We make portable line boring machines for repair shops and field crews who re-bore worn pin holes in excavators and cranes. We need a new servo drive unit that turns the boring bar and feeds it lengthwise.

1. Bar: 50 mm h6 with a 14 mm keyway, 1,600 mm long, 25 kg, carried by its own supports. Turn it both ways with 98 Nm at 350 rpm, and 244 Nm for short peaks, while it slides through the unit.
2. Feed: turn our Tr20x4 lead screw (15 mm journal, 5 mm keyway, M8 end thread) for 2.6 kN of thrust and 6 m/min rapid travel. Its axis is parallel to the bar and at most 160 mm from it. It must hold when the power is off.
3. Mounting: our bar support has a 100 H7 register and four M10 threads on a 100 mm square. The screws go in from the unit's far side.
4. Supply: our control case has three-phase 220 V drives for 4.6 kW of motors in all. They need absolute rotor angles. The bar drive's leads end in size 28 round plugs.
5. Size without cable: 340 mm along the bar, 375 mm wide, 260 mm high. Mass: 28 kg at most, for two people to hang.
6. Duty: 15 minutes at full power, then a pause for measuring. Outdoors to 40 °C, in swarf, dust and rain, with the bar at any angle. No fan.
7. Service: either motor changed on site with hand tools; greasing no more often than every 40 hours.
8. Volume 300 a year. Factory cost at most 2,600 euros, tooling at most 15,000 euros.
9. We have a machine shop with CNC mills and lathes, grinding, gear cutting, sheet metal, welding and paint. Regular suppliers cover plastics, forgings, castings of all kinds, extrusions, springs, heat treatment, electronics and motor parts.

**Design reasoning**

**What the cut asks of two motors**

At 350 rpm, 98 Nm is 98 × 36.7 = 3.6 kW at the bar. A 3.8 kW motor of 13 Nm at 2,800 rpm needs 8:1, and with 94% assumed efficiency it gives 13 × 8 × 0.94 = 98 Nm. At 2.5 times rated torque it gives 244 Nm.

For the feed, a greased Tr20x4 screw with friction of 0.12 needs 2,600 N × 9 mm × 0.197 = 4.6 Nm. A 0.8 kW motor of 2.5 Nm at 3,000 rpm gives 2.5 × 2 × 0.94 = 4.7 Nm through 2:1. The screw then reaches 1,500 rpm, which is 6 m/min. A higher ratio would give spare thrust but miss the rapid travel.

**Why the motors lie beside the bar**

A hollow motor round the bar needs no gears. But the active parts of the 13 Nm motor weigh 5.6 kg, and 98 Nm takes about 7.5 times as much: 42 kg, against 28 kg for the whole unit. So the motors are geared and lie parallel to the bar.

The support's M10 screws limit the gear on the bar. They stand 70.7 mm from its axis, so the gear must stay under about 130 mm across. I use 44 teeth of module 2.5, 115 mm over the tips. One step of 8:1 would then need a pinion of 110 / 8 = 13.75 mm pitch diameter, smaller than the 15 mm shaft end that drives it. The ratio is split: 4:1 in a planetary stage at the motor, then 22 to 44 teeth.

A 22-tooth pinion meshing directly with the bar gear sits only 82.5 mm from the bar. Half the 130 mm motor plus half the bar is 90 mm, so they would collide. An idler of 49 teeth moves the motor out to 204 mm and leaves room to reach the M10 screws.

**Two gear trains in one case**

The lead screw sits above the idler, 141 mm from the bar. Its 44-tooth wheel overlaps the idler's tip circle by 14 mm, so the trains run in separate planes: the wheel at 19 to 31 mm from the motor faces, the idler at 33 to 53 mm. The wheel's retaining ring is a spiral type without lugs, 39 mm across, which stays 1 mm outside the idler's tip circle.

**Planetary stage inside the motor's pilot**

Sun 24, planets 24 and fixed ring 72, all module 1.25, give 1 + 72/24 = 4. A spur pair of the same ratio and module needs a 120 mm wheel on a second axis, and puts the whole load on one mesh instead of three. The ring is only 14 mm wide and shares the 110 mm bore with the motor's pilot.

At peak the sun carries 32.5 Nm, or 32.5 / 0.015 / 3 = 722 N per planet. Each planet pin takes twice that, 6.3 mm from the carrier's face: 1,444 × 6.3 / 50.8 = 179 MPa in its 8 mm shank. The notch at its shoulder has to be added. Four 4 mm dowels hold the ring.

**Main gears and their bearings**

The peak tooth force is 130 Nm / 0.0275 m = 4.7 kN. On the pinion, 20 mm of face gives 4,727 / (20 × 2.5 × 0.33) = 286 MPa of root bending, against about 430 MPa for case-hardened 16MnCr5. The idler's teeth bend both ways: about 230 MPa against 300. All gears are of this steel, turned, hobbed, hardened and ground, except the ring gear, which is broached in 42CrMo4.

The idler feels both tooth forces, 3.8 kN at rated torque. Its more loaded 6204 bearing takes 27/46 of that, 2.2 kN. With a 13 kN catalogue rating at 314 rpm, that is about 10,000 hours.

The bar slides in a 42CrMo4 sleeve with a 50 mm bore and 75 mm journals, which leaves over 7.5 mm of steel outside the keyway, apart from the coned ends and the holes for the key's pin and its lock screw. Two 6815 bearings carry it between lip seals. A 70 mm key drives the bar. The lead screw's socket runs in two opposed 7906 angular contact bearings, and a shim takes out their play.

**Motors built round bought cores**

A complete servo motor in a 130 mm frame usually has a 22 mm shaft. Its keyway would reach 13.8 mm from the axis, past the sun's tooth root at 13.4 mm. So I buy the stator and rotor and make the shaft, with a 15 mm end for the sun. The feed motor is built the same way. A complete one could also serve there; I prefer one method for both, with an encoder that fits inside the rear cap.

Both frames are 6063 extrusions, bored and cut to length. Flanges, rear plate and rear cap are milled from 6061, because 300 a year does not repay dies for them. Each stator is shrunk into its frame and pinned. Each front bearing is locked by a circlip, and a wave washer loads the sliding rear one.

**A case that the tooling budget allows**

Die casting would give thin walls, but dies for a case 337 mm wide and its cover would take more than the 15,000 euros. Milling from solid starts with over 10 kg of aluminium for the case alone. Sand casting in A356 needs only patterns. It asks for draft, cast walls of 6 mm (9 mm round the bar) and, in the case, milled room 3 mm clear of the tips of bar gear, idler and feed wheel. Two dowels locate the cover. One sits in a slot, so the scatter in their distance does no harm.

**Grease, heat and leads**

Oil would find the seals and vents at some bar angles, so the case takes 350 g of soft gear grease. A relief valve lets out warm air. A nipple on the cover feeds the planets through a hole along the carrier.

I estimate 680 W of loss at full power, 280 W in the gears and 400 W in the motors. With about 15 kJ/K in 25 kg of metal, that is 2.7 K a minute, or 41 K in 15 minutes. A thermal switch on each winding stops its drive at 130 °C.

The main motor has two size 28 sockets with caps: four 40 A power pins, and seven signal pins for the encoder and thermal switch. The feed motor has one hybrid cable, clamped at its outlet.

**Assembly and access**

Ball bearings are pressed on their shafts first and slide into their seats, so no pressing force crosses the balls. The exception is the screw socket's bearing on the cover side. It would block the main idler, so it goes on after it, with the socket's far end supported through the case. The feed idler and carrier go into the case, then ring and planets from the motor side, then screw socket, sleeve and main idler. The shim is picked and the cover closed. Three threads in the cover take jacking screws to push it off again. The motors bolt on after that, each with four screws.

**Check against the brief**

1. Bar: 350 rpm is met, at 2,800 / 8. 98 Nm and the 244 Nm peak are not shown: with no margin, they hang on the assumed 94%. Any less needs a stronger main motor, and more than 4.6 kW from the buyer. The efficiency is to be tested. So are two keys at peak: without help from the press fit, the pinion's flank sees 130 / 0.014 / (12 × 3) = 258 MPa, and the sun's, which has no press fit, 32.5 / 0.0075 / (11 × 2) = 197 MPa. A flank that yields needs a spline instead.
2. Feed: 6 m/min is met by calculation. 2.6 kN at the screw is open: 4.7 Nm against 4.6 Nm rests on guessed friction and efficiency. Both must be measured, and a shortfall needs more motor torque. At rated torque the key's friction takes roughly 0.5 kN of the thrust before it reaches the tool. The screw is 141 mm from the bar, and its journal, key and M8 thread fit the socket: met. It locks itself, with a 4° lead against 7° of friction; holding under vibration is to be tested, and if it creeps, the feed motor needs a brake.
3. Mounting: met, with a 100 h7 register and the M10 screws passing through.
4. Supply: met, with 3.8 + 0.8 = 4.6 kW at 220 V, absolute encoders on both motors and size 28 sockets.
5. Size: met, at 303 × 337 × 232 mm over the grease nipple. Mass: met, at an estimated 25 kg.
6. Duty: 15 minutes is to be tested. From 40 °C the first run ends near 81 °C on average, but the next starts warmer, so the pause has to be worked out. The unit cannot run at full power without pauses. The main stator's shrink fit is lost near 100 °C, and then the pin holds it. Sealing is to be tested; the screw socket has only its bearings' own seals, and gets lip seals if they leak.
7. Service: hand tools suffice, but the power socket and its pedestal must come off before the feed motor. Greasing is planned every 50 hours, to be tested.
8. Cost: not costed. Parts have to be priced against 2,600 euros, and patterns, extrusion dies and broach against 15,000. The castings are chosen to keep tooling within its limit.

design.py (build123d, millimetres) builds the pieces and their assembly, and ends with product, the parts list, where each made piece names the folder of its shop programs. Its other words: bodies: what moves as one, the first standing still; joins: how the copies of a body hold; joints: a tree, each at 0 in the pose drawn; flexible: thin and springy; couples: gears, screws, belts and cables; cables: drawn only; order: each copy with the way it comes from, and how far; show: about six seconds of the product at work; stands: false if it is held, hung or bolted down; mounted: what a wall, door or bench holds; part_of: the larger machine; yearly: how many are made in a year; spec: the ratings, loads, sizes and flows of such a product; drives: what moves each axis; tools: tool points with their payload. Part 1 of 3:

FILE: design.py
"""Rotation and feed drive of a portable line boring machine for a 50 mm bar."""
import functools
import math

from build123d import *


# Most pieces have their Z along the shafts. Stations along them count from the machined motor pads;
# centres count from the bar axis, across and up.

# ---------------------------------------------------------------- shaft centres
BAR_HEIGHT = 91
BAR = (0, 0)
MAIN = (202, -26)
SCREW = (116, 81)
FEED = (205, 99)

# ---------------------------------------------------------------- gear trains
PRESSURE_ANGLE = 20
PLANET_MODULE, SUN_TEETH, PLANET_TEETH, RING_TEETH, PLANETS = 1.25, 24, 24, 72, 3
MAIN_MODULE, PINION_TEETH, IDLER_TEETH, BAR_TEETH = 2.5, 22, 49, 44
FEED_MODULE, FEED_PINION_TEETH, FEED_IDLER_TEETH, FEED_WHEEL_TEETH = 1.5, 22, 28, 44
BACKLASH = 0.08  # of the module
ORBIT = PLANET_MODULE * (SUN_TEETH + PLANET_TEETH) / 2
BAR_RATIO = (1 + RING_TEETH / SUN_TEETH) * BAR_TEETH / PINION_TEETH
FEED_RATIO = FEED_WHEEL_TEETH / FEED_PINION_TEETH


def polar(radius, angle, centre=(0, 0)):
    return centre[0] + radius * math.cos(math.radians(angle)), centre[1] + radius * math.sin(math.radians(angle))


def heading(a, b):
    return math.degrees(math.atan2(b[1] - a[1], b[0] - a[0]))


def circle_of(radius, count, first=0, centre=(0, 0)):
    return [polar(radius, first + 360 * k / count, centre) for k in range(count)]


def square_of(side, centre=(0, 0)):
    return circle_of(side / math.sqrt(2), 4, 45, centre)


def pinwheel(across, up):
    return [(across, up), (-up, across), (-across, -up), (up, -across)]


def idler_centre(a, b, module, teeth_a, teeth, teeth_b, side):
    """Where an idler meshes with the gears at a and b, left (1) or right (-1) of the line between them."""
    to_a, to_b, span = module * (teeth_a + teeth) / 2, module * (teeth + teeth_b) / 2, math.dist(a, b)
    return polar(to_a, heading(a, b) + side * math.degrees(math.acos((to_a**2 + span**2 - to_b**2) / (2 * to_a * span))), a)


IDLER = idler_centre(BAR, MAIN, MAIN_MODULE, BAR_TEETH, IDLER_TEETH, PINION_TEETH, 1)
FEED_IDLER = idler_centre(SCREW, FEED, FEED_MODULE, FEED_WHEEL_TEETH, FEED_IDLER_TEETH, FEED_PINION_TEETH, -1)

# ---------------------------------------------------------------- fits
BEARING_FIT = 0.01  # k5 journals: the inner rings turn, and are pressed on
THRUST_FIT = 0.017  # m5 on the lead screw's socket, whose bearings get their play from the shim
SEAT_PLAY = 0.015  # H7 seats: the outer rings stand still, and slide in cold
TRACK_UNDER = 0.1  # a lip seal's h11 track lies under the bearing that passes over it
NEEDLE_FIT, NEEDLE_PLAY = 0.015, 0.03  # a drawn cup in its N6 bore, and its needles round an h5 pin
SHRINK_FIT = 0.1  # a stator in its heated frame: the main one stays tight to 98 C, the feed one to 138 C
PRESS, PIN_PRESS, ROTOR_PRESS = 0.04, 0.03, 0.05  # gears and the feed rotor, gear pins, the main rotor
DOWEL_FIT = 0.01
END_PLAY = 0.2  # of a shaft between its two seats' floors, and of the ring gear
SLIP = 0.02
PILOT_PLAY = 0.1
EDGE, SEAL_EDGE = 0.5, 0.8  # lead-in chamfers; a seal's bore has that of DIN 3760
TIP_ROOM = 3  # milled clear round the gears' tips, wherever the cast wall stands
RELIEF_WIDTH, RELIEF_DEPTH = 2.5, 0.3  # grinding relief at shoulders
CLEAR = {2.5: 2.9, 3: 3.4, 4: 4.5, 5: 5.5, 6: 6.6, 8: 9, 10: 11}
M5_SINK_D = 9.5
PITCH = {2.5: 0.45, 3: 0.5, 4: 0.7, 5: 0.8, 6: 1, 8: 1.25, 10: 1.5, 12: 1.75}

# ---------------------------------------------------------------- bought parts: bore, outside, width
B6815, B6206, B6204, B7906, B6003, B6001 = (75, 95, 10), (30, 62, 16), (20, 47, 14), (30, 47, 9), (17, 35, 10), (12, 28, 8)
HK1012 = (10, 14, 12)
BAR_SEAL, MAIN_SEAL, FEED_SEAL = (75, 90, 8), (30, 47, 7), (17, 28, 7)
SEAL_OVERSIZE, LIP_SQUEEZE = 0.3, 0.25
BAR_TRACK, MAIN_TRACK, FEED_TRACK = (seal[0] - TRACK_UNDER for seal in (BAR_SEAL, MAIN_SEAL, FEED_SEAL))
LIP_CONES = {BAR_TRACK: (2.2, 4), MAIN_TRACK: (1.3, 2.5), FEED_TRACK: (0.5, 1.2)}  # under 30 degrees, to spread a seal's lip: deep, long
MAIN_WAVE, FEED_WAVE = (39, 46.5, 0.6, 2), (23, 27.5, 0.4, 1.5)  # wave washers: bore, outside, strip, fitted height
WAVES, WAVE_PRESS = 3, 0.15
THERMAL_SWITCH = (5.4, 13.5, 2.4)
SHIM = (37, 46.8, 0.5)  # DIN 988 37 x 47; its thickness is picked to take the play out of the lead screw's bearings
EARTH_WASHER = (4.3, 9, 0.5)
# DIN 6885 keys: width, height, length, depth in the shaft, depth in the hub
BAR_KEY, GEAR_KEY, PINION_KEY = (14, 9, 70, 5.2, 3.8), (10, 8, 25, 5, 3.3), (8, 7, 20, 4, 3.3)
SUN_KEY, FEED_KEY = (5, 5, 16, 3, 2.3), (5, 5, 10, 3, 2.3)
KEYWAY_RADIUS, KEY_EDGE = 0.5, 0.4  # in hardened hubs; the bar key's chamfer clears it
# DIN 471 circlips: groove, outside, thickness; the groove is 0.1 wider
# The feed wheel's is a spiral ring without lugs, as the main idler's teeth pass beside it; its two turns are drawn as one
SUN_CLIP, FEED_CLIP, WHEEL_CLIP = (14.3, 19, 1), (13.4, 18, 1), (32.3, 39, 1.5)
# DIN 472 circlips behind the motors' front bearings: inside, groove, thickness, the groove's width
MAIN_BEARING_CLIP, FEED_BEARING_CLIP = (54, 65, 2, 2.15), (30.2, 37, 1.5, 1.6)

# ---------------------------------------------------------------- case and cover
FACE, SEAM, COVER_FACE, LENGTH = 3, 54, 73, 79
REGISTER_D, REGISTER_END = 99.98, LENGTH + 3  # 100 h7: centres the drive in the bar's bearing support
FLOOR, COVER_FLOOR = 12, 66
DRAFT, POCKET_DRAFT, CAST_FILLET, COVER_ROUND = 1, 1.5, 2.5, 2
BAR_R, LOBE_R, LOBE_SPAN, LOBE_BLEND = 69, 14, 100, 16
SCREW_R, FEED_R = 43, 29
MAIN_R, IDLER_R, CORNER_R = 63, 72, 12
WALL, BAR_WALL = 6, 9
WEB = [(50, 30), (100, 40), (80, 83), (50, 56)]  # between the upper inner lobe and the screw's round
WEB_POCKET = ((80, 55), 12)
WEB_BLEND, WAIST_BLEND, POCKET_BLEND = 4, 14, 5
LAND = [(203, 122), (203, 128.4), (159, 128.4), (156, 125), (156, 122)]  # low step along the top
GUSSET = 6.5  # at the foot of the feed motor's pad
FEED_PAD = 15
MAIN_PAD, MAIN_TAP, FEED_TAP = 22, 16, 11.5
LOBES = square_of(LOBE_SPAN)  # four M10 bolts of the bar's bearing support pass through these
LOBE_SINK_D, LOBE_SINK = 18, 11
SCREW_HOLE_D = 31
LIP, LIP_D = 2.5, 76
COVER_SCREWS = [(155, 117.5), (235, 65), (250, 5), (224, -77), (170, -81)]  # the second one's post also keeps a feed bolt's hole blind
COVER_SINK_D, COVER_SINK, COVER_TAP = 11, 7, 16
BESIDE_LOBE, BAR_SCREW_SINK, BAR_SCREW_TAP = 65.5, 13, 11
BAR_SCREWS = [polar(BESIDE_LOBE, angle) for angle in (55, 125, 235, 305)]  # hold the cover round the bar
DOWELS = [polar(BESIDE_LOBE, 145), polar(MAIN_R - 7, -12, MAIN)]
DOWEL_D, DOWEL_LENGTH, DOWEL_SUNK = 5, 28, 10  # they enter the cover 3 before its first bearing does
DOWEL_SLOT, DOWEL_SLOT_DEPTH = (6, DOWEL_D + 2 * SLIP), 8  # the cover's slot for the second dowel takes up the scatter of their distance
JACKS, JACK_TAP = [polar(BESIDE_LOBE, 215), (148, -82), (244, 29)], 12  # threads in the cover, by which three M6x45 push it off its sealant and dowels
FILLER, FILLER_D, FILLER_PITCH, FILLER_BOSS_R, VENT = (205, 75), 12, 1.5, 12, (205, 35)  # grease plug and relief valve in the cover
NIPPLE_D, GREASE_WAY_D = 6, 8  # the nipple feeds the planets through the carrier
POST_R = 7
COVER_BOSS = 76
BAR_BOSS_R, CARRIER_BOSS_R, SEAT_BOSS_R, BOLT_BOSS_R, BOSS_BLEND = 70, 68, 31.5, 19, 4
SOCKET_BOSS = (((SCREW[0] - 5, SCREW[1]), 40), (COVER_SCREWS[0], 16))  # takes in the nearest screw's post
FEED_BOLT_RIB_R = 10  # keeps the feed motor's inner bolt hole blind
IDLER_ROOM_D, CARRIER_ROOM_D = 56, 98  # clear the way to the bearing seats
SEAT_RELIEF_D, SEAT_RELIEF = 38, 1  # under an inner ring

# ---------------------------------------------------------------- stations inside the case
BAR_BEARINGS = (11, 56)
IDLER_BEARINGS = (9, 55)
CARRIER_BEARINGS = (20, 55)
SOCKET_BEARINGS = (7, 55)
MAIN_GEARS, MAIN_WIDTH = 33, 20
FEED_GEARS, FEED_WIDTH = 19, 12
RING_AT, RING_WIDTH = 4, 14
PLANETS_AT, PLANET_WIDTH = 5, 12
SIDE_PLAY = 0.3
BOSS_TOP = IDLER_BEARINGS[0] + B6204[2]
CARRIER_BOSS_TOP = CARRIER_BEARINGS[0] + B6815[2]
SOCKET_BOSS_TOP = SOCKET_BEARINGS[0] + B7906[2] + 1
CARRIER_LIP_D, FEED_HOLE_D, PIN_BOSS_R = 90, 40, 16
RING_PIN_R, RING_PIN_D, RING_PIN_LENGTH, RING_PIN_AT, RING_HOLE_D = 51, 4, 20, 7, 4.2
RING_PIN_FLOOR = RING_PIN_AT + RING_PIN_LENGTH + 0.6
RING_PINS = circle_of(RING_PIN_R, 4, 45)
PIN_SHANK_D, PIN_SHANK, PIN_HEAD_D, PIN_HEAD = 8, 11, 18, 2.5
CASE_PIN_HOLE_D = PIN_SHANK_D - DOWEL_FIT  # keeps the feed idler's pin tight in the warm case
PLANET_PINS = circle_of(ORBIT, PLANETS, 60)
SUN_ROOM_D, SUN_ROOM = 35, 5
BAR_FLOOR, GEAR_FLOOR = BAR_BEARINGS[1] + B6815[2] + END_PLAY, IDLER_BEARINGS[1] + B6204[2] + END_PLAY  # of the seats in the cover
SOCKET_FLOOR = SOCKET_BEARINGS[1] + B7906[2] + SHIM[2]

# ---------------------------------------------------------------- bar sleeve
BAR_D, BAR_PLAY, SLEEVE_LENGTH = 50, 0.04, 77  # 50 F7, in which a 50 h6 boring bar slides
BAR_BORE = BAR_D + BAR_PLAY
GREASE_GROOVES, GREASE_GROOVE = (22, 52), (51.5, 3.15)  # in the bore: where they begin; across, wide
KEY_PIN_D, KEY_PIN_LENGTH, KEY_PIN_AT = 6, 16, 14.5
LOCK_R, LOCK_D, LOCK_LENGTH = 32, 4, 16
GEAR_SEAT_D, GEAR_HUB_D, GEAR_HUB, COLLAR_D = 78, 96, 8, 82
IDLER_SEAT_D, PINION_SEAT_D, SUN_SEAT_D, SUN_HUB_D = 26, 28, 15, 24
PINION_AT, PINION_WIDTH = 32, 21
IDLER_HOLES, IDLER_HOLE_D = circle_of(36, 6), 24
WHEEL_SEAT_D, FEED_SEAT_D = 34, 14
JOURNAL_D, JOURNAL_KEY = 15, (5, 2.3)  # H7 with a DIN 6885 keyway, for the end of a Tr20x4 lead screw
RECESS_D, RECESS_TO, SOCKET_ENDS = 22, 35, (4, 75)  # the recess takes the lead screw's M8 cap screw and its DIN 7349 washer, 21 x 4

# ---------------------------------------------------------------- main motor: 130 frame, pilot 110, holes on a 145 circle
MAIN_SIZE, MAIN_CORNER, MAIN_EAR, MAIN_NOTCH, MAIN_EDGE, MAIN_BEVEL = 130, 8, 43, 11, 1, 3
MAIN_PILOT, MAIN_PILOT_BORE, MAIN_PCD = 110, 98, 145
MAIN_BOLTS = circle_of(MAIN_PCD / 2, 4, 45)
MAIN_FLANGE, MAIN_FRAME_END, MAIN_END = -11, -166, -174
MAIN_TIE = (35, 58)
MAIN_TIES = pinwheel(*MAIN_TIE)
FRONT_TIES, FRONT_SINK, FRAME_TAP = pinwheel(-MAIN_TIE[0], MAIN_TIE[1]), 5.5, 17
MAIN_STATOR, MAIN_STACK_AT = (66, 110, 90), -134  # bore, outside, stack
STATOR_STOP, STATOR_PIN_ANGLE = 1, -45  # a shoulder, and a spring pin tight in the yoke behind a tooth, locate each stator
MAIN_PIN, FEED_PIN = (4, 12, 5), (3, 8, 4)  # ISO 8752: across, long; depth of the stator's hole
MAIN_ROTOR_BORE, MAIN_SPIGOT, AIR_GAP, COILS, POLES = 32, 4, 0.6, 12, 10
MAIN_BEARINGS, MAIN_HUBS = (-26, -163), (76, 58)
MAIN_LIP_D, MAIN_REAR_HOLE_D = 34, 32
EARTH = polar(37, 90)
MAIN_SWITCH_ANGLE, SENSOR_HOLE_D, SENSOR_ROOM_D, SENSOR_ROOM = 60, 4, 10, 16  # the way of the thermal switch's lead
MAIN_SENSOR_HOLE = polar(33, MAIN_SWITCH_ANGLE)
ENCODER_D, ENCODER_AT, ENCODER_LENGTH, ENCODER_SHAFT_D, ENCODER_GRIP = 38, -177, 28, 9, 18
ENCODER_EARS, ENCODER_HUB_D, ENCODER_HUB = circle_of(23, 2), 14, 22
HOOD_END, HOOD_SIZE, HOOD_CORNER, HOOD_FLUTE, HOOD_FLUTE_R = -217, 71, 13, (35, 23), 4.5
HOOD_FLANGE_SIZE, HOOD_FLANGE, HOOD_SCREWS = 76, 11, square_of(66)
HOOD_BORE, HOOD_WALL = 60, 3

# Round sockets of the YD28 size: shell 28, four M3 on a 30 square
SOCKET_SIZE, SOCKET_CORNER, SOCKET_FLANGE, SOCKET_SCREWS = 38, 4, 3, square_of(30)
SHELL_D, SHELL_BORE, SHELL_HEIGHT = 28, 24, 19
LEAD_HOLE_D = 22
POWER_AT, POWER_SEAT, SIGNAL_AT, SIGNAL_SEAT = -148, 96, -198, 56
CAP_D, CAP_HEIGHT, STRAP, STRETCH = 33, 13, (8, 1.5), 0.8
CAP_GROOVES, CAP_GROOVE = (5, 7.5, 10), (29.5, 1.2)  # between the ribs that grip the shell: heights; across, wide

# ---------------------------------------------------------------- feed motor: NEMA 34, pilot 73, holes on a 69.6 square
FEED_SIZE, FEED_CORNER, FEED_EAR, FEED_NOTCH, FEED_EDGE = 83, 4, 27.5, 4.5, 2.5
FEED_PILOT, FEED_PILOT_HEIGHT, FEED_BOLTS = 73, 2, square_of(69.6)
FEED_FLANGE, FEED_FRAME_START, FEED_FRAME_END, FEED_END = -10, -17, -97, -113
FLUTE_WIDTH, FLUTE_DEPTH, FLUTE_GROOVE = 32, 0.7, (1.5, 1.2)  # a groove runs along each side of a flute: deep, wide
FEED_TIES, TIE_POCKET_WIDTH, TIE_POCKET = pinwheel(23.5, 36), 9, 4.5
FEED_STATOR, FEED_STACK_AT = (43, 72, 48), -81
FEED_ROTOR_BORE, FEED_SPIGOT, FEED_BEARINGS, FEED_HUB_D, FEED_LIP_D = 18, 3, (-20, -94), 36, 20
FEED_FRONT_HUB_D, FEED_FRONT_HUB = 42, FEED_BEARINGS[0] - 3.5
FEED_SHAFT_END, MAGNET_AT, MAGNET, MAGNET_EDGE = 35, -101.5, (6, 2.5), 0.2  # the magnet's poles lie across its diameter
HOLDER_D, HOLDER_STEM_D, HOLDER_STEM = 10, 5, 6  # keeps the magnet clear of the steel shaft
CHAMBER_D, BOARD_SEAT, CHIP_ROOM_D = 58, -104, 22
BOARD_D, BOARD_THICK, BOARD_SCREWS = 38, 1.6, circle_of(16, 2, 90)
LID_D, LID_RECESS_D, LID_THICK, LID_SCREWS = 72, 72.6, 1.5, circle_of(32.5, 4, 45)
PHASE_HOLE, WIRE_HOLE_D = (23.5, 0), 7
FEED_SWITCH_ANGLE = 45
FEED_SENSOR_HOLE = polar(25.5, FEED_SWITCH_ANGLE)
FEED_EARTH = polar((BOARD_D + CHAMBER_D) / 4, -50)
OUTLET_AT, OUTLET_SIZE, OUTLET_FOOT, OUTLET_SPAN, OUTLET_NOTCH = -102.5, (21, 27, 9.5), 3, 20, 3.2
OUTLET_HOLE_AT, CHANNEL_WIDTH, CHANNEL_DEPTH = -106.5, 9, 8  # the cable's channel under the outlet
ANCHOR_AT, ANCHOR = 5.5, (15, 5)  # a pocket across the channel holds the grommet's collar
GROMMET_ENDS, GROMMET_SQUEEZE = (0.5, 11.5), 0.4
BUSH_LENGTH, BUSH_BORE, BUSH_FLANGE_D, BUSH_SQUEEZE = 13, 5.8, 8, 0.25
LABEL, LABEL_CORNER, LABEL_AT = (77, 24, 0.3), 4, -58.5
CABLE_D = 6.5
PLUG_TOP, PLUG_HEADING, PLUG_LENGTH, PLUG_D = (-176, 126), -29, 82, 29
PLUG_SLOPE = 48


# ================================================================ sketches, sections and holes
ON_BASE = (Align.CENTER, Align.CENTER, Align.MIN)


def belt(*wheels):
    """The outline round circles (centre, radius), given anticlockwise."""
    following = wheels[1:] + wheels[:1]
    leave = [heading(a, b) - math.degrees(math.acos((ra - rb) / math.dist(a, b))) for (a, ra), (b, rb) in zip(wheels, following)]
    with BuildSketch() as outline:
        with BuildLine():
            for k, ((centre, radius), (next_centre, next_radius)) in enumerate(zip(wheels, following)):
                CenterArc(centre, radius, leave[k - 1], (leave[k] - leave[k - 1]) % 360)
                Line(polar(radius, leave[k], centre), polar(next_radius, leave[k], next_centre))
        make_face()
    return outline.sketch


def corners(outline, inward):
    """The vertices at which an outline turns sharply inward, or outward."""
    face, found = outline.face(), []
    for vertex in outline.vertices():
        inside = sum(face.is_inside((*polar(0.05, 15 * k + 1, (vertex.X, vertex.Y)), vertex.Z)) for k in range(24))
        if inside > 12 if inward else inside < 12:
            found.append(vertex)
    return found


def grown(sketch, by=0):
    """An outline of plain lines and arcs, anticlockwise, moved outward where it is smooth."""
    wire = sketch.face().outer_wire()
    runs = [[edge @ t for t in (0, 0.5, 1)] + [edge.geom_type == GeomType.LINE] for edge in wire.order_edges()]
    if sum(a.cross(b).Z + b.cross(c).Z for a, b, c, _ in runs) < 0:
        runs = [[c, b, a, straight] for a, b, c, straight in runs[::-1]]
    edges = [Edge.make_line(a, c) if straight else Edge.make_three_point_arc(a, b, c) for a, b, c, straight in runs]
    moved = [[edge @ t + (edge % t).cross(Vector(0, 0, by)) for t in (0, 0.5)] for edge in edges]
    return Face(Wire([Edge.make_line(a, c) if run[3] else Edge.make_three_point_arc(a, b, c) for run, (a, b), (c, _) in zip(runs, moved, moved[1:] + moved[:1])]))


def seat_d(bearing):
    return bearing[1] + SEAT_PLAY


def lean(height, angle=DRAFT):
    return height * math.tan(math.radians(angle))


def lead_in_of(d):
    return LIP_CONES.get(d, (EDGE, EDGE))


def stepped(start, steps, inside=False):
    """The line (radius, station) along steps (diameter, up to station), its free edges chamfered; grooves stay sharp."""
    way, line = -1 if inside else 1, []
    for k, (d, end) in enumerate(steps):
        begin, (deep, long) = steps[k - 1][1] if k else start, lead_in_of(d)
        for station, other, along in ((begin, k - 1, 1), (end, k + 1, -1)):
            free = not 0 <= other < len(steps) or way * (d - steps[other][0]) > 4 * EDGE
            points = [(d / 2 - way * deep, station), (d / 2, station + along * long)] if free else [(d / 2, station)]
            line += points[::along]
    return line


def section(start, outside, inside=None):
    """Half the section of a turned piece. inside: (start, steps) of a bore, which may be blind."""
    end = outside[-1][1]
    core = [(0, start), (0, end)]
    if inside:
        core = stepped(*inside, inside=True)
        if core[-1][1] < end:
            floor = inside[1][-1]
            core = core[:-2] + [(floor[0] / 2, floor[1]), (0, floor[1]), (0, end)]
    with BuildSketch(Plane.XZ) as half:
        Polygon(*stepped(start, outside), *core[::-1], align=None)
    return half.sketch


def relief(d, to):
    return d - 2 * RELIEF_DEPTH, to


def tooth_line(module, teeth, tip, root, thinned):
    """Involute teeth all round, the first centred on +X: the points of each rising flank, then of each falling one."""
    pitch_r, angle = module * teeth / 2, math.radians(PRESSURE_ANGLE)
    base_r = pitch_r * math.cos(angle)

    def half(radius):
        local = math.acos(min(base_r / radius, 1))
        return math.degrees((math.pi * module / 2 - thinned) / (2 * pitch_r) + math.tan(angle) - angle - math.tan(local) + local)

    radii = [pitch_r - root * module + (root + tip) * module * k / 5 for k in range(6)]
    return [([polar(r, 360 * k / teeth - half(r)) for r in radii], [polar(r, 360 * k / teeth + half(r)) for r in radii[::-1]]) for k in range(teeth)]


def ring_flanks():
    """The hole in the ring gear."""
    return tooth_line(PLANET_MODULE, RING_TEETH, 1.25, 1, -BACKLASH * PLANET_MODULE)


def toothed(flanks):
    edges = []
    for (rising, falling), (following, _) in zip(flanks, flanks[1:] + flanks[:1]):
        for flank, to in ((rising, falling[0]), (falling, following[0])):
            middle = (Vector(flank[-1]) + Vector(to)).normalized() * math.hypot(*to)
            edges += [Edge.make_spline([Vector(p) for p in flank]), Edge.make_three_point_arc(flank[-1], middle, to)]
    return Face(Wire(edges))


def tip_d(module, teeth):
    return module * (teeth + 2)


def level(station):
    return Plane.XY.offset(station)


def around(centre, points):
    return [(centre[0] + x, centre[1] + y) for x, y in points]


def bore(centres, d, start, end, lead_in=False, on=Plane.XY, edge=EDGE):
    """Holes square to a plane, from one station to another, with a chamfer at the mouth if wanted."""
    way = on.z_dir * math.copysign(1, end - start)
    with Locations([Plane(on.from_local_coords((*centre, start)), x_dir=on.x_dir, z_dir=way) for centre in centres]):
        Cylinder(d / 2, abs(end - start), align=ON_BASE, mode=Mode.SUBTRACT)
        if lead_in:
            Cone(d / 2 + edge, d / 2, edge, align=ON_BASE, mode=Mode.SUBTRACT)


def tapped(centres, d, start, depth, on=Plane.XY):
    """Blind threads of a signed depth, drilled two pitches deeper."""
    bore(centres, d, start, start + depth, on=on)
    bore(centres, d - PITCH[d], start, start + depth + math.copysign(2 * PITCH[d], depth), on=on)


def prism(outline, start, end, mode=Mode.ADD):
    extrude(outline.moved(Pos(0, 0, start)), end - start, dir=(0, 0, 1), mode=mode)


def disc(d, start, end, centres=((0, 0),), mode=Mode.ADD):
    with Locations([(*centre, min(start, end)) for centre in centres]):
        Cylinder(d / 2, abs(end - start), align=ON_BASE, mode=mode)


def spigot(d, foot, top):
    """A centring register with its lead-in."""
    with Locations(Plane((0, 0, foot), x_dir=(1, 0, 0), z_dir=(0, 0, math.copysign(1, top - foot)))):
        Cylinder(d / 2, abs(top - foot) - EDGE, align=ON_BASE)
        with Locations((0, 0, abs(top - foot) - EDGE)):
            Cone(d / 2, d / 2 - EDGE, EDGE, align=ON_BASE)


def key_plane(d, key, middle, turn=0):
    """The floor of a key seat in a shaft: X along the shaft, Z outward."""
    out = polar(1, turn)
    return Plane((*polar(d / 2 - key[3], turn), middle), x_dir=(0, 0, 1), z_dir=(*out, 0))


def key_seat(d, key, middle, turn=0):
    with BuildSketch(key_plane(d, key, middle, turn)) as slot:
        SlotOverall(key[2], key[0])
    extrude(slot.sketch, key[1], mode=Mode.SUBTRACT)


def keyway_outline(d, width, depth, radius=0):
    with BuildSketch() as outline:
        Rectangle(d / 2 + depth, width, align=(Align.MIN, Align.CENTER))
        if radius:
            fillet(outline.vertices().group_by(Axis.X)[-1], radius)
    return outline.sketch


def keyway(d, width, depth, start, end, radius=0):
    prism(keyway_outline(d, width, depth, radius), start, end, Mode.SUBTRACT)


# ================================================================ case and cover
@functools.cache
def housing_outline():
    with BuildSketch() as outline:
        Circle(BAR_R)
        with Locations(LOBES):
            Circle(LOBE_R)
        fillet(corners(outline, True), LOBE_BLEND)
    return grown(outline.sketch)


@functools.cache
def case_outline():
    """The outside of case and cover at their seam."""
    with BuildSketch() as outline:
        add(housing_outline())
        add(belt((IDLER, IDLER_R), (around(MAIN, MAIN_BOLTS)[2], CORNER_R), (MAIN, MAIN_R)))
        add(belt((MAIN, MAIN_R), (FEED, FEED_R), (SCREW, SCREW_R)))
        Polygon(*WEB, align=None)
        fillet([v for v in corners(outline, True) if v.Y < 0], WAIST_BLEND)
        fillet(corners(outline, True), WEB_BLEND)
    return grown(outline.sketch)


@functools.cache
def pocket_outline():
    """The gear room at the seam, round the posts for screws, dowel and jacking screw"""
    with BuildSketch() as outline:
        Circle(BAR_R - BAR_WALL)
        add(belt((IDLER, IDLER_R - WALL), (MAIN, MAIN_R - WALL)))
        add(belt((MAIN, MAIN_R - WALL), (FEED, FEED_R - WALL), (SCREW, SCREW_R - WALL)))
        with Locations(WEB_POCKET[0]):
            Circle(WEB_POCKET[1])
        with Locations(*COVER_SCREWS, DOWELS[1], JACKS[2]):
            Circle(POST_R, mode=Mode.SUBTRACT)
        fillet(corners(outline, True) + corners(outline, False), POCKET_BLEND)
    return grown(outline.sketch)


def pad_outline(centre, size, corner):
    with BuildSketch() as outline:
        with Locations(centre):
            RectangleRounded(size, size, corner)
    return outline.sketch


def drafted(outline, start, end, angle=DRAFT):
    """A prism from the outline at one station that narrows toward the other."""
    way = math.copysign(1, end - start)
    with BuildPart() as body:
        prism(outline, start, end)
        draft(body.faces().filter_by(Plane.XY, reverse=True), Plane((0, 0, start), z_dir=(0, 0, way)), angle)
    return body.part


def case_pads():
    return [grown(housing_outline(), lean(SEAM - FACE)), pad_outline(MAIN, MAIN_SIZE, MAIN_CORNER), pad_outline(FEED, FEED_SIZE, FEED_CORNER)]


def rounds(centres, radius):
    with BuildSketch() as outline:
        with Locations(centres):
            Circle(radius)
    return outline.sketch


def gear_room(floor, bosses):
    """The room from the seam to a floor, round the bosses that stand on it, with draft and fillets"""
    with BuildSketch() as outline:
        add(pocket_outline())
        if bosses:
            add(bosses, mode=Mode.SUBTRACT)
            fillet(corners(outline, False), BOSS_BLEND)
    with BuildPart() as room:
        add(drafted(outline.sketch, SEAM, floor, POCKET_DRAFT))
        fillet(room.edges().group_by(Axis.Z)[0 if floor < SEAM else -1], CAST_FILLET)
    return room.part


@functools.cache
def case_casting():
    """The case before its seats and holes; the mould parts at FACE."""
    # The gear room steps down from the top of one boss to the next
    steps = [(CARRIER_BOSS_TOP, rounds([MAIN], CARRIER_BOSS_R)),
             (BOSS_TOP, rounds([BAR], BAR_BOSS_R) + rounds([IDLER], SEAT_BOSS_R) + rounds(around(MAIN, MAIN_BOLTS)[1:3], BOLT_BOSS_R)),
             (FEED_GEARS - SIDE_PLAY, rounds([FEED_IDLER], PIN_BOSS_R)),
             (SOCKET_BOSS_TOP, belt(*SOCKET_BOSS) + belt(*((centre, FEED_BOLT_RIB_R) for centre in (SCREW, around(FEED, FEED_BOLTS)[2], FEED_IDLER)))),
             (FLOOR, None)]
    with BuildPart() as room:
        for k, (floor, _) in enumerate(steps):
            add(gear_room(floor, [bosses for _, bosses in steps[:k]]))
    with BuildPart() as casting:
        add(drafted(grown(case_outline(), lean(SEAM - FACE)), FACE, SEAM))
        for pad in case_pads():
            add(drafted(pad, FACE, 0))
        add(drafted(case_pads()[1], FACE, MAIN_PAD))
        add(drafted(case_pads()[2], FACE, FEED_PAD))
        with BuildSketch() as land:
            Polygon(*LAND, align=None)
        add(drafted(land.sketch, FACE, SEAM))
        side, top = FEED[0] - FEED_SIZE / 2, FEED[1] + FEED_R
        with BuildSketch() as gusset:
            Polygon((side + 1, top - 3), (side + 1, top + GUSSET + 1), (side - GUSSET - 3, top - 3), align=None)
        add(drafted(gusset.sketch, FACE, FEED_PAD))
        add(room.part, mode=Mode.SUBTRACT)
    return casting.part


def bar_seats(face, sleeve_end, bearing_floor, top):
    """Lip, seal seat and bearing seat for the sleeve, from an outer face inward."""
    way = math.copysign(1, top - face)
    bore([BAR], LIP_D, face, top, True)
    bore([BAR], BAR_SEAL[1], bearing_floor, sleeve_end + way * LIP, True, edge=SEAL_EDGE)
    bore([BAR], seat_d(B6815), top, bearing_floor, True)


def relieved_seat(centre, bearing, top, floor):
    """Its floor bears on the outer ring only."""
    bore([centre], seat_d(bearing), top, floor, True)
    bore([centre], SEAT_RELIEF_D, top, floor + math.copysign(SEAT_RELIEF, floor - top))


# Milled from the split face: centre, diameter, floor
TIP_ROOMS = [(centre, tip_d(module, teeth) + 2 * TIP_ROOM, floor) for centre, module, teeth, floor in (
    (BAR, MAIN_MODULE, BAR_TEETH, MAIN_GEARS - 1), (IDLER, MAIN_MODULE, IDLER_TEETH, MAIN_GEARS - 1),
    (SCREW, FEED_MODULE, FEED_WHEEL_TEETH, FEED_GEARS - 1))]


def make_gear_case():
    with BuildPart() as case:
        add(case_casting())
        bar_seats(0, 0, BAR_BEARINGS[0], BOSS_TOP)
        bore(LOBES, CLEAR[10], 0, SEAM)
        bore(LOBES, LOBE_SINK_D, 0, LOBE_SINK)
        bore([SCREW], SCREW_HOLE_D, 0, SOCKET_BOSS_TOP)
        # Seats of the gear trains
        for centre, d, floor in TIP_ROOMS:
            bore([centre], d, SEAM, floor)
        relieved_seat(SCREW, B7906, SOCKET_BOSS_TOP, SOCKET_BEARINGS[0])
        bore([IDLER], IDLER_ROOM_D, CARRIER_BOSS_TOP, BOSS_TOP)
        relieved_seat(IDLER, B6204, BOSS_TOP, IDLER_BEARINGS[0])
        bore([MAIN], CARRIER_ROOM_D, SEAM, CARRIER_BOSS_TOP)
        bore([MAIN], seat_d(B6815), CARRIER_BOSS_TOP, CARRIER_BEARINGS[0], True)
        bore([MAIN], CARRIER_LIP_D, 0, CARRIER_BOSS_TOP)
        bore(around(MAIN, RING_PINS), RING_PIN_D - DOWEL_FIT, RING_AT + RING_WIDTH, RING_PIN_FLOOR)
        bore([FEED_IDLER], CASE_PIN_HOLE_D, FEED_GEARS - SIDE_PLAY, FEED_GEARS - SIDE_PLAY - PIN_SHANK - 1)
        # Motor faces
        bore([MAIN], MAIN_PILOT, 0, RING_AT + RING_WIDTH, True)
        tapped(around(MAIN, MAIN_BOLTS), 8, 0, MAIN_TAP)
        bore([FEED], FEED_PILOT, 0, FEED_PILOT_HEIGHT + EDGE, True)
        bore([FEED], FEED_HOLE_D, FEED_PILOT_HEIGHT + EDGE, FEED_GEARS, True)
        tapped(around(FEED, FEED_BOLTS), 5, 0, FEED_TAP)
        # Split face
        tapped(COVER_SCREWS, 6, SEAM, -COVER_TAP)
        tapped(BAR_SCREWS, 5, SEAM, -BAR_SCREW_TAP)
        bore(DOWELS, DOWEL_D - DOWEL_FIT, SEAM, SEAM - DOWEL_SUNK - 1)
    return case.part


@functools.cache
def cover_casting():
    """The cover before its seats and holes; the mould parts at the split face."""
    room = gear_room(COVER_FLOOR, [rounds([BAR], BAR_BOSS_R), rounds([IDLER, MAIN], SEAT_BOSS_R), belt(*SOCKET_BOSS)])
    with BuildPart() as casting:
        add(drafted(case_outline(), SEAM, COVER_FACE))
        fillet(casting.edges().group_by(Axis.Z)[-1], COVER_ROUND)
        add(drafted(housing_outline(), SEAM, LENGTH))
        add(drafted(rounds([FILLER], FILLER_BOSS_R), COVER_FACE, COVER_BOSS))
        add([drafted(rounds([centre], SEAT_BOSS_R), COVER_FACE, COVER_BOSS) for centre in (IDLER, MAIN)])
        add(room, mode=Mode.SUBTRACT)
    return casting.part


def dowel_slot_outline():
    """It points at the first dowel, so that its flanks alone keep the cover from turning"""
    with BuildSketch() as outline:
        with Locations(DOWELS[1]):
            SlotOverall(*DOWEL_SLOT, rotation=heading(*DOWELS))
    return outline.sketch


def make_gear_cover():
    with BuildPart() as cover:
        add(cover_casting())
        # Register, seats and holes
        spigot(REGISTER_D, LENGTH, REGISTER_END)
        bar_seats(REGISTER_END, SLEEVE_LENGTH, BAR_FLOOR, SEAM)
        relieved_seat(IDLER, B6204, SEAM, GEAR_FLOOR)
        relieved_seat(MAIN, B6204, SEAM, GEAR_FLOOR)
        bore([SCREW], seat_d(B7906), SEAM, SOCKET_FLOOR, True)
        bore([SCREW], SCREW_HOLE_D, SEAM, COVER_FACE)
        bore(LOBES, CLEAR[10], SEAM, LENGTH)
        bore(BAR_SCREWS, CLEAR[5], SEAM, LENGTH)
        bore(BAR_SCREWS, M5_SINK_D, LENGTH, LENGTH - BAR_SCREW_SINK)
        bore(COVER_SCREWS, CLEAR[6], SEAM, COVER_FACE)
        bore(COVER_SCREWS, COVER_SINK_D, COVER_FACE, COVER_FACE - COVER_SINK)
        bore(DOWELS[:1], DOWEL_D + SLIP, SEAM, LENGTH, True)
        bore(DOWELS[1:], CLEAR[6], COVER_FACE, SEAM + DOWEL_SLOT_DEPTH)
        prism(dowel_slot_outline(), SEAM, SEAM + DOWEL_SLOT_DEPTH, Mode.SUBTRACT)
        chamfer(cover.edges(Select.LAST).group_by(Axis.Z)[0], EDGE)
        bore(JACKS, 6, SEAM, SEAM + JACK_TAP)
        bore(JACKS, CLEAR[6], LENGTH, SEAM + JACK_TAP)
        bore([MAIN, VENT], NIPPLE_D, COVER_BOSS, SEAM)
        bore([FILLER], FILLER_D, COVER_BOSS, SEAM)
    return cover.part


# ================================================================ turned sections: start, outside steps, bore
JOURNAL_75, JOURNAL_30, JOURNAL_20 = B6815[0] + BEARING_FIT, B6206[0] + BEARING_FIT, B6204[0] + BEARING_FIT
THRUST_JOURNAL = B7906[0] + THRUST_FIT
GEAR_AT, GEARS_END = MAIN_GEARS - GEAR_HUB, MAIN_GEARS + MAIN_WIDTH
BAR_SHOULDER = BAR_BEARINGS[0] + B6815[2]
CARRIER_FACE = PLANETS_AT + PLANET_WIDTH + SIDE_PLAY
SUN_TEETH_AT, SUN_END = PLANETS_AT - 1, PLANETS_AT + PLANET_WIDTH + 1
FEED_PINION_AT, FEED_PINION_END, FEED_GEARS_END = FEED_GEARS - 1, FEED_GEARS + FEED_WIDTH + 1, FEED_GEARS + FEED_WIDTH
ENCODER_TIP = ENCODER_AT - ENCODER_GRIP
# A circlip locks each rotor's front bearing in its flange; a wave washer behind the sliding rear bearing preloads both.
MAIN_FRONT_FLOOR, FEED_FRONT_FLOOR = MAIN_BEARINGS[0] + B6206[2], FEED_BEARINGS[0] + B6003[2]
MAIN_REAR_FLOOR, FEED_REAR_FLOOR = MAIN_BEARINGS[1] - MAIN_WAVE[3], FEED_BEARINGS[1] - FEED_WAVE[3]


def after(shoulder, d, to):
    """A ground seat that follows a shoulder, with its relief."""
    return [relief(d, shoulder + RELIEF_WIDTH), (d, to)]


def before(shoulder, d):
    """A ground seat that runs up to a shoulder, with its relief."""
    return [(d, shoulder - RELIEF_WIDTH), relief(d, shoulder)]


def clip_groove(clip, at, d, to):
    return [(clip[0], at + clip[2] + 0.1), (d, to)]


def plain(d, width, hole):
    return 0, [(d, width)], (0, [(hole, width)])


SLEEVE = (0, [(BAR_TRACK, BAR_BEARINGS[0]), *before(BAR_SHOULDER, JOURNAL_75), (COLLAR_D, GEAR_AT), *after(GEAR_AT, GEAR_SEAT_D - SLIP, GEARS_END - EDGE),
              (JOURNAL_75, BAR_BEARINGS[1] + B6815[2]), (BAR_TRACK, SLEEVE_LENGTH)], (0, [(BAR_BORE, SLEEVE_LENGTH)]))
SPACER = plain(COLLAR_D, BAR_BEARINGS[1] - GEARS_END, B6815[0] + 0.2)
BAR_GEAR = (0, [(GEAR_HUB_D, GEAR_HUB), (tip_d(MAIN_MODULE, BAR_TEETH), GEAR_HUB + MAIN_WIDTH)], (0, [(GEAR_SEAT_D, GEAR_HUB + MAIN_WIDTH)]))
IDLER_GEAR = plain(tip_d(MAIN_MODULE, IDLER_TEETH), MAIN_WIDTH, IDLER_SEAT_D)
IDLER_SHAFT = (IDLER_BEARINGS[0], [*before(BOSS_TOP, JOURNAL_20), (IDLER_SEAT_D + 4, MAIN_GEARS), *after(MAIN_GEARS, IDLER_SEAT_D + PRESS, IDLER_BEARINGS[1]),
                                   *after(IDLER_BEARINGS[1], JOURNAL_20, IDLER_BEARINGS[1] + B6204[2])], None)
PINION = plain(tip_d(MAIN_MODULE, PINION_TEETH), PINION_WIDTH, PINION_SEAT_D)
CARRIER = (CARRIER_FACE, [*before(CARRIER_BOSS_TOP, JOURNAL_75), (B6815[0] + 4, PINION_AT), *after(PINION_AT, PINION_SEAT_D + PRESS, CARRIER_BEARINGS[1]),
                          *after(CARRIER_BEARINGS[1], JOURNAL_20, CARRIER_BEARINGS[1] + B6204[2])], (CARRIER_FACE, [(SUN_ROOM_D, CARRIER_FACE + SUN_ROOM)]))
PLANET = plain(tip_d(PLANET_MODULE, PLANET_TEETH), PLANET_WIDTH, HK1012[1] - NEEDLE_FIT)
PIN_JOURNAL = HK1012[2] + 2 * SIDE_PLAY
GEAR_PIN = (-PIN_SHANK, [(PIN_SHANK_D + PIN_PRESS, 0), (HK1012[0], PIN_JOURNAL), (PIN_HEAD_D, PIN_JOURNAL + PIN_HEAD)], None)
SUN = (0, [(SUN_HUB_D, SUN_TEETH_AT), (tip_d(PLANET_MODULE, SUN_TEETH), SUN_END)], (0, [(SUN_SEAT_D, SUN_END)]))
RING = plain(MAIN_PILOT - PILOT_PLAY, RING_WIDTH, PLANET_MODULE * (RING_TEETH - 2) - 1)
FEED_PINION = plain(tip_d(FEED_MODULE, FEED_PINION_TEETH), FEED_PINION_END - FEED_PINION_AT, FEED_SEAT_D)
FEED_IDLER_GEAR = plain(tip_d(FEED_MODULE, FEED_IDLER_TEETH), FEED_WIDTH, HK1012[1] - NEEDLE_FIT)
FEED_WHEEL = plain(tip_d(FEED_MODULE, FEED_WHEEL_TEETH), FEED_WIDTH, WHEEL_SEAT_D)
SCREW_SOCKET = (SOCKET_ENDS[0], [*before(SOCKET_BEARINGS[0] + B7906[2], THRUST_JOURNAL), (WHEEL_SEAT_D + 4, FEED_GEARS), (WHEEL_SEAT_D - SLIP, FEED_GEARS_END),
                                 *clip_groove(WHEEL_CLIP, FEED_GEARS_END, WHEEL_SEAT_D - SLIP, SOCKET_BEARINGS[1]), *after(SOCKET_BEARINGS[1], THRUST_JOURNAL, SOCKET_ENDS[1])],
                (SOCKET_ENDS[0], [(RECESS_D, RECESS_TO), (JOURNAL_D, SOCKET_ENDS[1])]))
MAIN_SHAFT = (ENCODER_TIP, [(ENCODER_SHAFT_D - SLIP, ENCODER_AT), (ENCODER_HUB_D, MAIN_BEARINGS[1]), *before(MAIN_BEARINGS[1] + B6204[2], JOURNAL_20), (26, MAIN_STACK_AT),
                            *before(MAIN_STACK_AT + MAIN_STATOR[2], MAIN_ROTOR_BORE + ROTOR_PRESS), (38, MAIN_BEARINGS[0]), *after(MAIN_BEARINGS[0], JOURNAL_30, MAIN_FRONT_FLOOR),
                            (MAIN_TRACK, 0), (SUN_SEAT_D - SLIP, SUN_END), *clip_groove(SUN_CLIP, SUN_END, SUN_SEAT_D - SLIP, SUN_END + 3)], None)
ENCODER_TAP = 9
FEED_SHAFT = (FEED_BEARINGS[1], [*before(FEED_BEARINGS[1] + B6001[2], B6001[0] + BEARING_FIT), (15, FEED_STACK_AT),
                                   *before(FEED_STACK_AT + FEED_STATOR[2], FEED_ROTOR_BORE + PRESS), (22, FEED_BEARINGS[0]),
                                   *after(FEED_BEARINGS[0], B6003[0] + BEARING_FIT, FEED_FRONT_FLOOR), (FEED_TRACK, FEED_PINION_AT), (FEED_SEAT_D - SLIP, FEED_PINION_END),
                                   *clip_groove(FEED_CLIP, FEED_PINION_END, FEED_SEAT_D - SLIP, FEED_SHAFT_END)], None)
MAGNET_HOLDER = (MAGNET_AT, [(HOLDER_D, FEED_BEARINGS[1]), (HOLDER_STEM_D - 0.06, FEED_BEARINGS[1] + HOLDER_STEM)], None)
# Key seats: shaft diameter, key, middle, turn
GEAR_SEAT = (GEAR_SEAT_D, GEAR_KEY, (GEAR_AT + GEARS_END) / 2, 180)
PINION_SEAT = (PINION_SEAT_D, PINION_KEY, PINION_AT + PINION_WIDTH / 2 + 1, 0)
SUN_SEAT = (SUN_SEAT_D, SUN_KEY, SUN_END / 2, 0)
WHEEL_SEAT = (WHEEL_SEAT_D, FEED_KEY, FEED_GEARS + FEED_WIDTH / 2, 180)
FEED_SEAT = (FEED_SEAT_D, FEED_KEY, FEED_GEARS + FEED_WIDTH / 2, 0)
KEY_FLOOR = BAR_D / 2 + BAR_KEY[4]


# ================================================================ bar sleeve and gears
def make_bar_sleeve():
    with BuildPart() as sleeve:
        revolve(section(*SLEEVE), Axis.Z)
        keyway(BAR_D, BAR_KEY[0], BAR_KEY[4], 0, SLEEVE_LENGTH, KEYWAY_RADIUS)  # DIN 6885, 14 x 9
        for start in GREASE_GROOVES:
            disc(GREASE_GROOVE[0], start, start + GREASE_GROOVE[1], mode=Mode.SUBTRACT)
        key_seat(*GEAR_SEAT)
        bore([(0, KEY_PIN_AT)], KEY_PIN_D + 0.1, COLLAR_D / 2, 0, on=Plane.YZ)
        bore([(LOCK_R, 0)], LOCK_D, 0, KEY_PIN_AT)
    return sleeve.part


def bar_key_outline(stock=0):
    with BuildSketch() as outline:
        SlotOverall(BAR_KEY[2], BAR_KEY[0] - 2 * SLIP + 2 * stock)
    return outline.sketch


def make_bar_key():
    """It lies along X with its back on Z = 0"""
    with BuildPart() as key:
        prism(bar_key_outline(), 0, BAR_KEY[1])
        chamfer(key.edges().filter_by(Plane.XY), KEY_EDGE)
        bore([(KEY_PIN_AT - SLEEVE_LENGTH / 2, 0)], KEY_PIN_D - DOWEL_FIT, 0, BAR_KEY[1])
    return key.part


def gear(blank, module, teeth, key=None):
    """A spur gear from its turned blank"""
    _, outside, (_, [(hole, width)]) = blank
    with BuildPart() as part:
        revolve(section(*blank), Axis.Z)
        gaps = Face(Wire.make_circle(outside[-1][0] / 2 + 1), [toothed(tooth_line(module, teeth, 1.1, 1.25, BACKLASH * module)).outer_wire()])
        extrude(gaps, width, dir=(0, 0, 1), mode=Mode.SUBTRACT)
        if key:
            keyway(hole, key[0], key[4], 0, width, KEYWAY_RADIUS)
    return part.part

def make_bar_gear():
    return gear(BAR_GEAR, MAIN_MODULE, BAR_TEETH, GEAR_KEY)


def make_idler_gear():
    with BuildPart() as part:
        add(gear(IDLER_GEAR, MAIN_MODULE, IDLER_TEETH))
        bore(IDLER_HOLES, IDLER_HOLE_D, 0, MAIN_WIDTH)
    return part.part


def make_pinion():
    return gear(PINION, MAIN_MODULE, PINION_TEETH, PINION_KEY)


def make_planet():
    return gear(PLANET, PLANET_MODULE, PLANET_TEETH)


def make_sun_gear():
    return gear(SUN, PLANET_MODULE, SUN_TEETH, SUN_KEY)


def make_feed_pinion():
    return gear(FEED_PINION, FEED_MODULE, FEED_PINION_TEETH, FEED_KEY)


def make_feed_idler():
    return gear(FEED_IDLER_GEAR, FEED_MODULE, FEED_IDLER_TEETH)


def make_feed_wheel():
    return gear(FEED_WHEEL, FEED_MODULE, FEED_WHEEL_TEETH, FEED_KEY)


def make_ring_gear():
    with BuildPart() as ring:
        revolve(section(*RING), Axis.Z)
        extrude(toothed(ring_flanks()), RING_WIDTH, dir=(0, 0, 1), mode=Mode.SUBTRACT)
        bore(RING_PINS, RING_HOLE_D, 0, RING_WIDTH)
    return ring.part


def turned(blank, *seats):
    with BuildPart() as part:
        revolve(section(*blank), Axis.Z)
        for seat in seats:
            key_seat(*seat)
    return part.part


def make_sleeve_spacer():
    return turned(SPACER)


def make_idler_shaft():
    return turned(IDLER_SHAFT)


def make_gear_pin():
    return turned(GEAR_PIN)


def make_planet_carrier():
    with BuildPart() as carrier:
        add(turned(CARRIER, PINION_SEAT))
        bore(PLANET_PINS, PIN_SHANK_D, CARRIER_FACE, PINION_AT)
        bore([(0, 0)], GREASE_WAY_D, CARRIER_FACE, GEAR_FLOOR)
    return carrier.part


def make_screw_socket():
    with BuildPart() as socket:
        add(turned(SCREW_SOCKET, WHEEL_SEAT))
        keyway(JOURNAL_D, *JOURNAL_KEY, RECESS_TO, SOCKET_ENDS[1])
    return socket.part


# ================================================================ motors
def frame_outline(size, ear, notch, edge, bevel=0):
    """A square motor section with its corners notched for the flange screws."""
    with BuildSketch() as outline:
        Rectangle(size, 2 * ear)
        Rectangle(2 * ear, size)
        if bevel:
            chamfer(corners(outline, False), bevel)
        fillet(corners(outline, False), edge)
        fillet(corners(outline, True), notch)
    return grown(outline.sketch)


@functools.cache
def main_outline():
    return frame_outline(MAIN_SIZE, MAIN_EAR, MAIN_NOTCH, MAIN_EDGE, MAIN_BEVEL)


@functools.cache
def feed_outline():
    return frame_outline(FEED_SIZE, FEED_EAR, FEED_NOTCH, FEED_EDGE)


TOP = Plane((0, 0, 0), x_dir=(0, 0, 1), z_dir=(0, 1, 0))  # on a motor's upper side: X along the shaft
FAR_SIDE = Plane((0, 0, 0), x_dir=(0, 0, 1), z_dir=(1, 0, 0))
AXIS = [(0, 0)]
SOCKET_TAP = 7
MAIN_BORE, FEED_BORE = MAIN_STATOR[1] - SHRINK_FIT, FEED_STATOR[1] - SHRINK_FIT
MAIN_STACK_END, FEED_STACK_END = MAIN_STACK_AT + MAIN_STATOR[2], FEED_STACK_AT + FEED_STATOR[2]
MAIN_FRONT_BORE, FEED_FRONT_BORE = MAIN_STATOR[1] - 2 * STATOR_STOP, FEED_STATOR[1] - 2 * STATOR_STOP
PIN_SIDE = Plane((0, 0, 0), x_dir=(0, 0, 1), z_dir=(*polar(1, STATOR_PIN_ANGLE), 0))


def stator_seat(stator, pin, rear, shoulder, front):
    """The bore from the rear up to the stator's shoulder, the narrower one in front of it, and the pin's hole"""
    bore(AXIS, stator[1] - SHRINK_FIT, rear, shoulder, True)
    bore(AXIS, stator[1] - 2 * STATOR_STOP, front, rear, True)
    bore([(shoulder - stator[2] / 2, 0)], pin[0], stator[1], 0, on=PIN_SIDE)


def make_main_frame():
    with BuildPart() as frame:
        prism(main_outline(), MAIN_FRAME_END, MAIN_FLANGE)
        stator_seat(MAIN_STATOR, MAIN_PIN, MAIN_FRAME_END, MAIN_STACK_END, MAIN_FLANGE)
        tapped(MAIN_TIES, 4, MAIN_FRAME_END, FRAME_TAP)
        tapped(FRONT_TIES, 5, MAIN_FLANGE, -FRAME_TAP)
        bore([(POWER_AT, 0)], LEAD_HOLE_D, MAIN_SIZE / 2, 0, on=TOP)
        tapped(around((POWER_AT, 0), SOCKET_SCREWS), 3, MAIN_SIZE / 2, -SOCKET_TAP, on=TOP)
    return frame.part


def circlip_groove(clip, bearing_at):
    """In a seat, behind its bearing"""
    bore(AXIS, clip[1], bearing_at, bearing_at - clip[3])


MAIN_FRONT_HUB, MAIN_PILOT_HEIGHT = MAIN_BEARINGS[0] - 4, RING_AT - END_PLAY


def make_main_flange():
    with BuildPart() as flange:
        prism(pad_outline((0, 0), MAIN_SIZE, MAIN_CORNER), MAIN_FLANGE, 0)
        bore(MAIN_BOLTS, CLEAR[8], MAIN_FLANGE, 0)
        # Pilot, spigot, hub and seats
        spigot(MAIN_PILOT - PILOT_PLAY, 0, MAIN_PILOT_HEIGHT)
        bore(AXIS, MAIN_PILOT_BORE, MAIN_PILOT_HEIGHT, 0)
        spigot(MAIN_FRONT_BORE - PILOT_PLAY, MAIN_FLANGE, MAIN_FLANGE - MAIN_SPIGOT)
        disc(MAIN_HUBS[0], MAIN_FLANGE, MAIN_FRONT_HUB)
        bore(AXIS, seat_d(B6206), MAIN_FRONT_HUB, MAIN_FRONT_FLOOR, True)
        circlip_groove(MAIN_BEARING_CLIP, MAIN_BEARINGS[0])
        bore(AXIS, MAIN_SEAL[1], MAIN_FRONT_FLOOR, -LIP, True, edge=SEAL_EDGE)
        bore(AXIS, MAIN_LIP_D, MAIN_FRONT_HUB, 0)
        bore(FRONT_TIES, CLEAR[5], MAIN_FLANGE, 0)
        bore(FRONT_TIES, M5_SINK_D, 0, -FRONT_SINK)
    return flange.part


MAIN_REAR_HUB = MAIN_BEARINGS[1] + B6204[2]
PLATE_TAP, EARTH_TAP = 6, 7


def make_main_rear_plate():
    with BuildPart() as plate:
        prism(main_outline(), MAIN_END, MAIN_FRAME_END)
        bore(MAIN_TIES, CLEAR[4], MAIN_END, MAIN_FRAME_END)
        tapped(HOOD_SCREWS, 3, MAIN_END, PLATE_TAP)
        # Spigot, hub and seat
        spigot(MAIN_BORE - PILOT_PLAY, MAIN_FRAME_END, MAIN_FRAME_END + MAIN_SPIGOT)
        disc(MAIN_HUBS[1], MAIN_FRAME_END, MAIN_REAR_HUB)
        bore(AXIS, seat_d(B6204), MAIN_REAR_HUB, MAIN_REAR_FLOOR, True)
        bore(AXIS, MAIN_REAR_HOLE_D, MAIN_END, MAIN_REAR_HUB)
        tapped(ENCODER_EARS, 3, MAIN_END, PLATE_TAP)
        tapped([EARTH], 4, MAIN_FRAME_END + MAIN_SPIGOT, -EARTH_TAP)
        bore([MAIN_SENSOR_HOLE], SENSOR_HOLE_D, MAIN_END, MAIN_FRAME_END + MAIN_SPIGOT)
    return plate.part


def make_main_shaft():
    with BuildPart() as shaft:
        add(turned(MAIN_SHAFT, SUN_SEAT))
        tapped(AXIS, 4, ENCODER_TIP, ENCODER_TAP)
    return shaft.part


@functools.cache
def hood_outline():
    """The encoder cover's fluted body, with the stand of the signal socket."""
    half, stand = HOOD_SIZE / 2, SOCKET_SIZE / 2
    shoulder, foot = half - HOOD_CORNER, HOOD_SIZE - HOOD_CORNER - stand
    with BuildSketch() as outline:
        Rectangle(HOOD_SIZE, HOOD_SIZE)
        chamfer(outline.vertices(), HOOD_CORNER)
        Polygon((-shoulder, half), (shoulder, half), (stand, foot), (stand, SIGNAL_SEAT), (-stand, SIGNAL_SEAT), (-stand, foot), align=None)
        fillet(corners(outline, True), HOOD_FLUTE_R)
        with Locations([p for p in pinwheel(*HOOD_FLUTE) + pinwheel(*HOOD_FLUTE[::-1]) if p[1] < HOOD_FLUTE[0]]):
            Circle(HOOD_FLUTE_R, mode=Mode.SUBTRACT)
        fillet([v for v in corners(outline, False) if v.Y < half], 1)
    return grown(outline.sketch)


def hood_flange_outline():
    with BuildSketch() as outline:
        RectangleRounded(HOOD_FLANGE_SIZE, HOOD_FLANGE_SIZE, 5)
        with Locations((0, SIGNAL_SEAT / 2)):
            Rectangle(SOCKET_SIZE, SIGNAL_SEAT)
        fillet(corners(outline, True), HOOD_FLUTE_R)
    return grown(outline.sketch)


def make_encoder_cover():
    with BuildPart() as cover:
        prism(hood_outline(), HOOD_END, MAIN_END - HOOD_FLANGE)
        prism(hood_flange_outline(), MAIN_END - HOOD_FLANGE, MAIN_END)
        bore(HOOD_SCREWS, CLEAR[3], MAIN_END - HOOD_FLANGE, MAIN_END)
        bore(AXIS, HOOD_BORE, MAIN_END, HOOD_END + HOOD_WALL)
        bore([MAIN_SENSOR_HOLE], SENSOR_ROOM_D, MAIN_END, MAIN_END - SENSOR_ROOM)
        bore([(SIGNAL_AT, 0)], LEAD_HOLE_D, SIGNAL_SEAT, 0, on=TOP)
        tapped(around((SIGNAL_AT, 0), SOCKET_SCREWS), 3, SIGNAL_SEAT, -SOCKET_TAP - 1, on=TOP)
    return cover.part


PEDESTAL = POWER_SEAT - MAIN_SIZE / 2


def make_socket_pedestal():
    with BuildPart() as pedestal:
        prism(pad_outline((0, 0), SOCKET_SIZE, SOCKET_CORNER), 0, PEDESTAL)
        bore(AXIS, LEAD_HOLE_D, 0, PEDESTAL)
        bore(SOCKET_SCREWS, CLEAR[3], 0, PEDESTAL)
    return pedestal.part


def feed_frame_section():
    with BuildSketch() as profile:
        add(feed_outline())
        with PolarLocations(FEED_SIZE / 2, 4):
            Rectangle(2 * FLUTE_DEPTH, FLUTE_WIDTH, mode=Mode.SUBTRACT)
            with Locations((0, FLUTE_WIDTH / 2), (0, -FLUTE_WIDTH / 2)):
                SlotOverall(2 * FLUTE_GROOVE[0], FLUTE_GROOVE[1], mode=Mode.SUBTRACT)
        with Locations(FEED_TIES):
            Circle(CLEAR[4] / 2 + 0.1, mode=Mode.SUBTRACT)
    return profile.sketch


def make_feed_frame():
    with BuildPart() as frame:
        prism(feed_frame_section(), FEED_FRAME_END, FEED_FRAME_START)
        stator_seat(FEED_STATOR, FEED_PIN, FEED_FRAME_END, FEED_STACK_END, FEED_FRAME_START)
    return frame.part
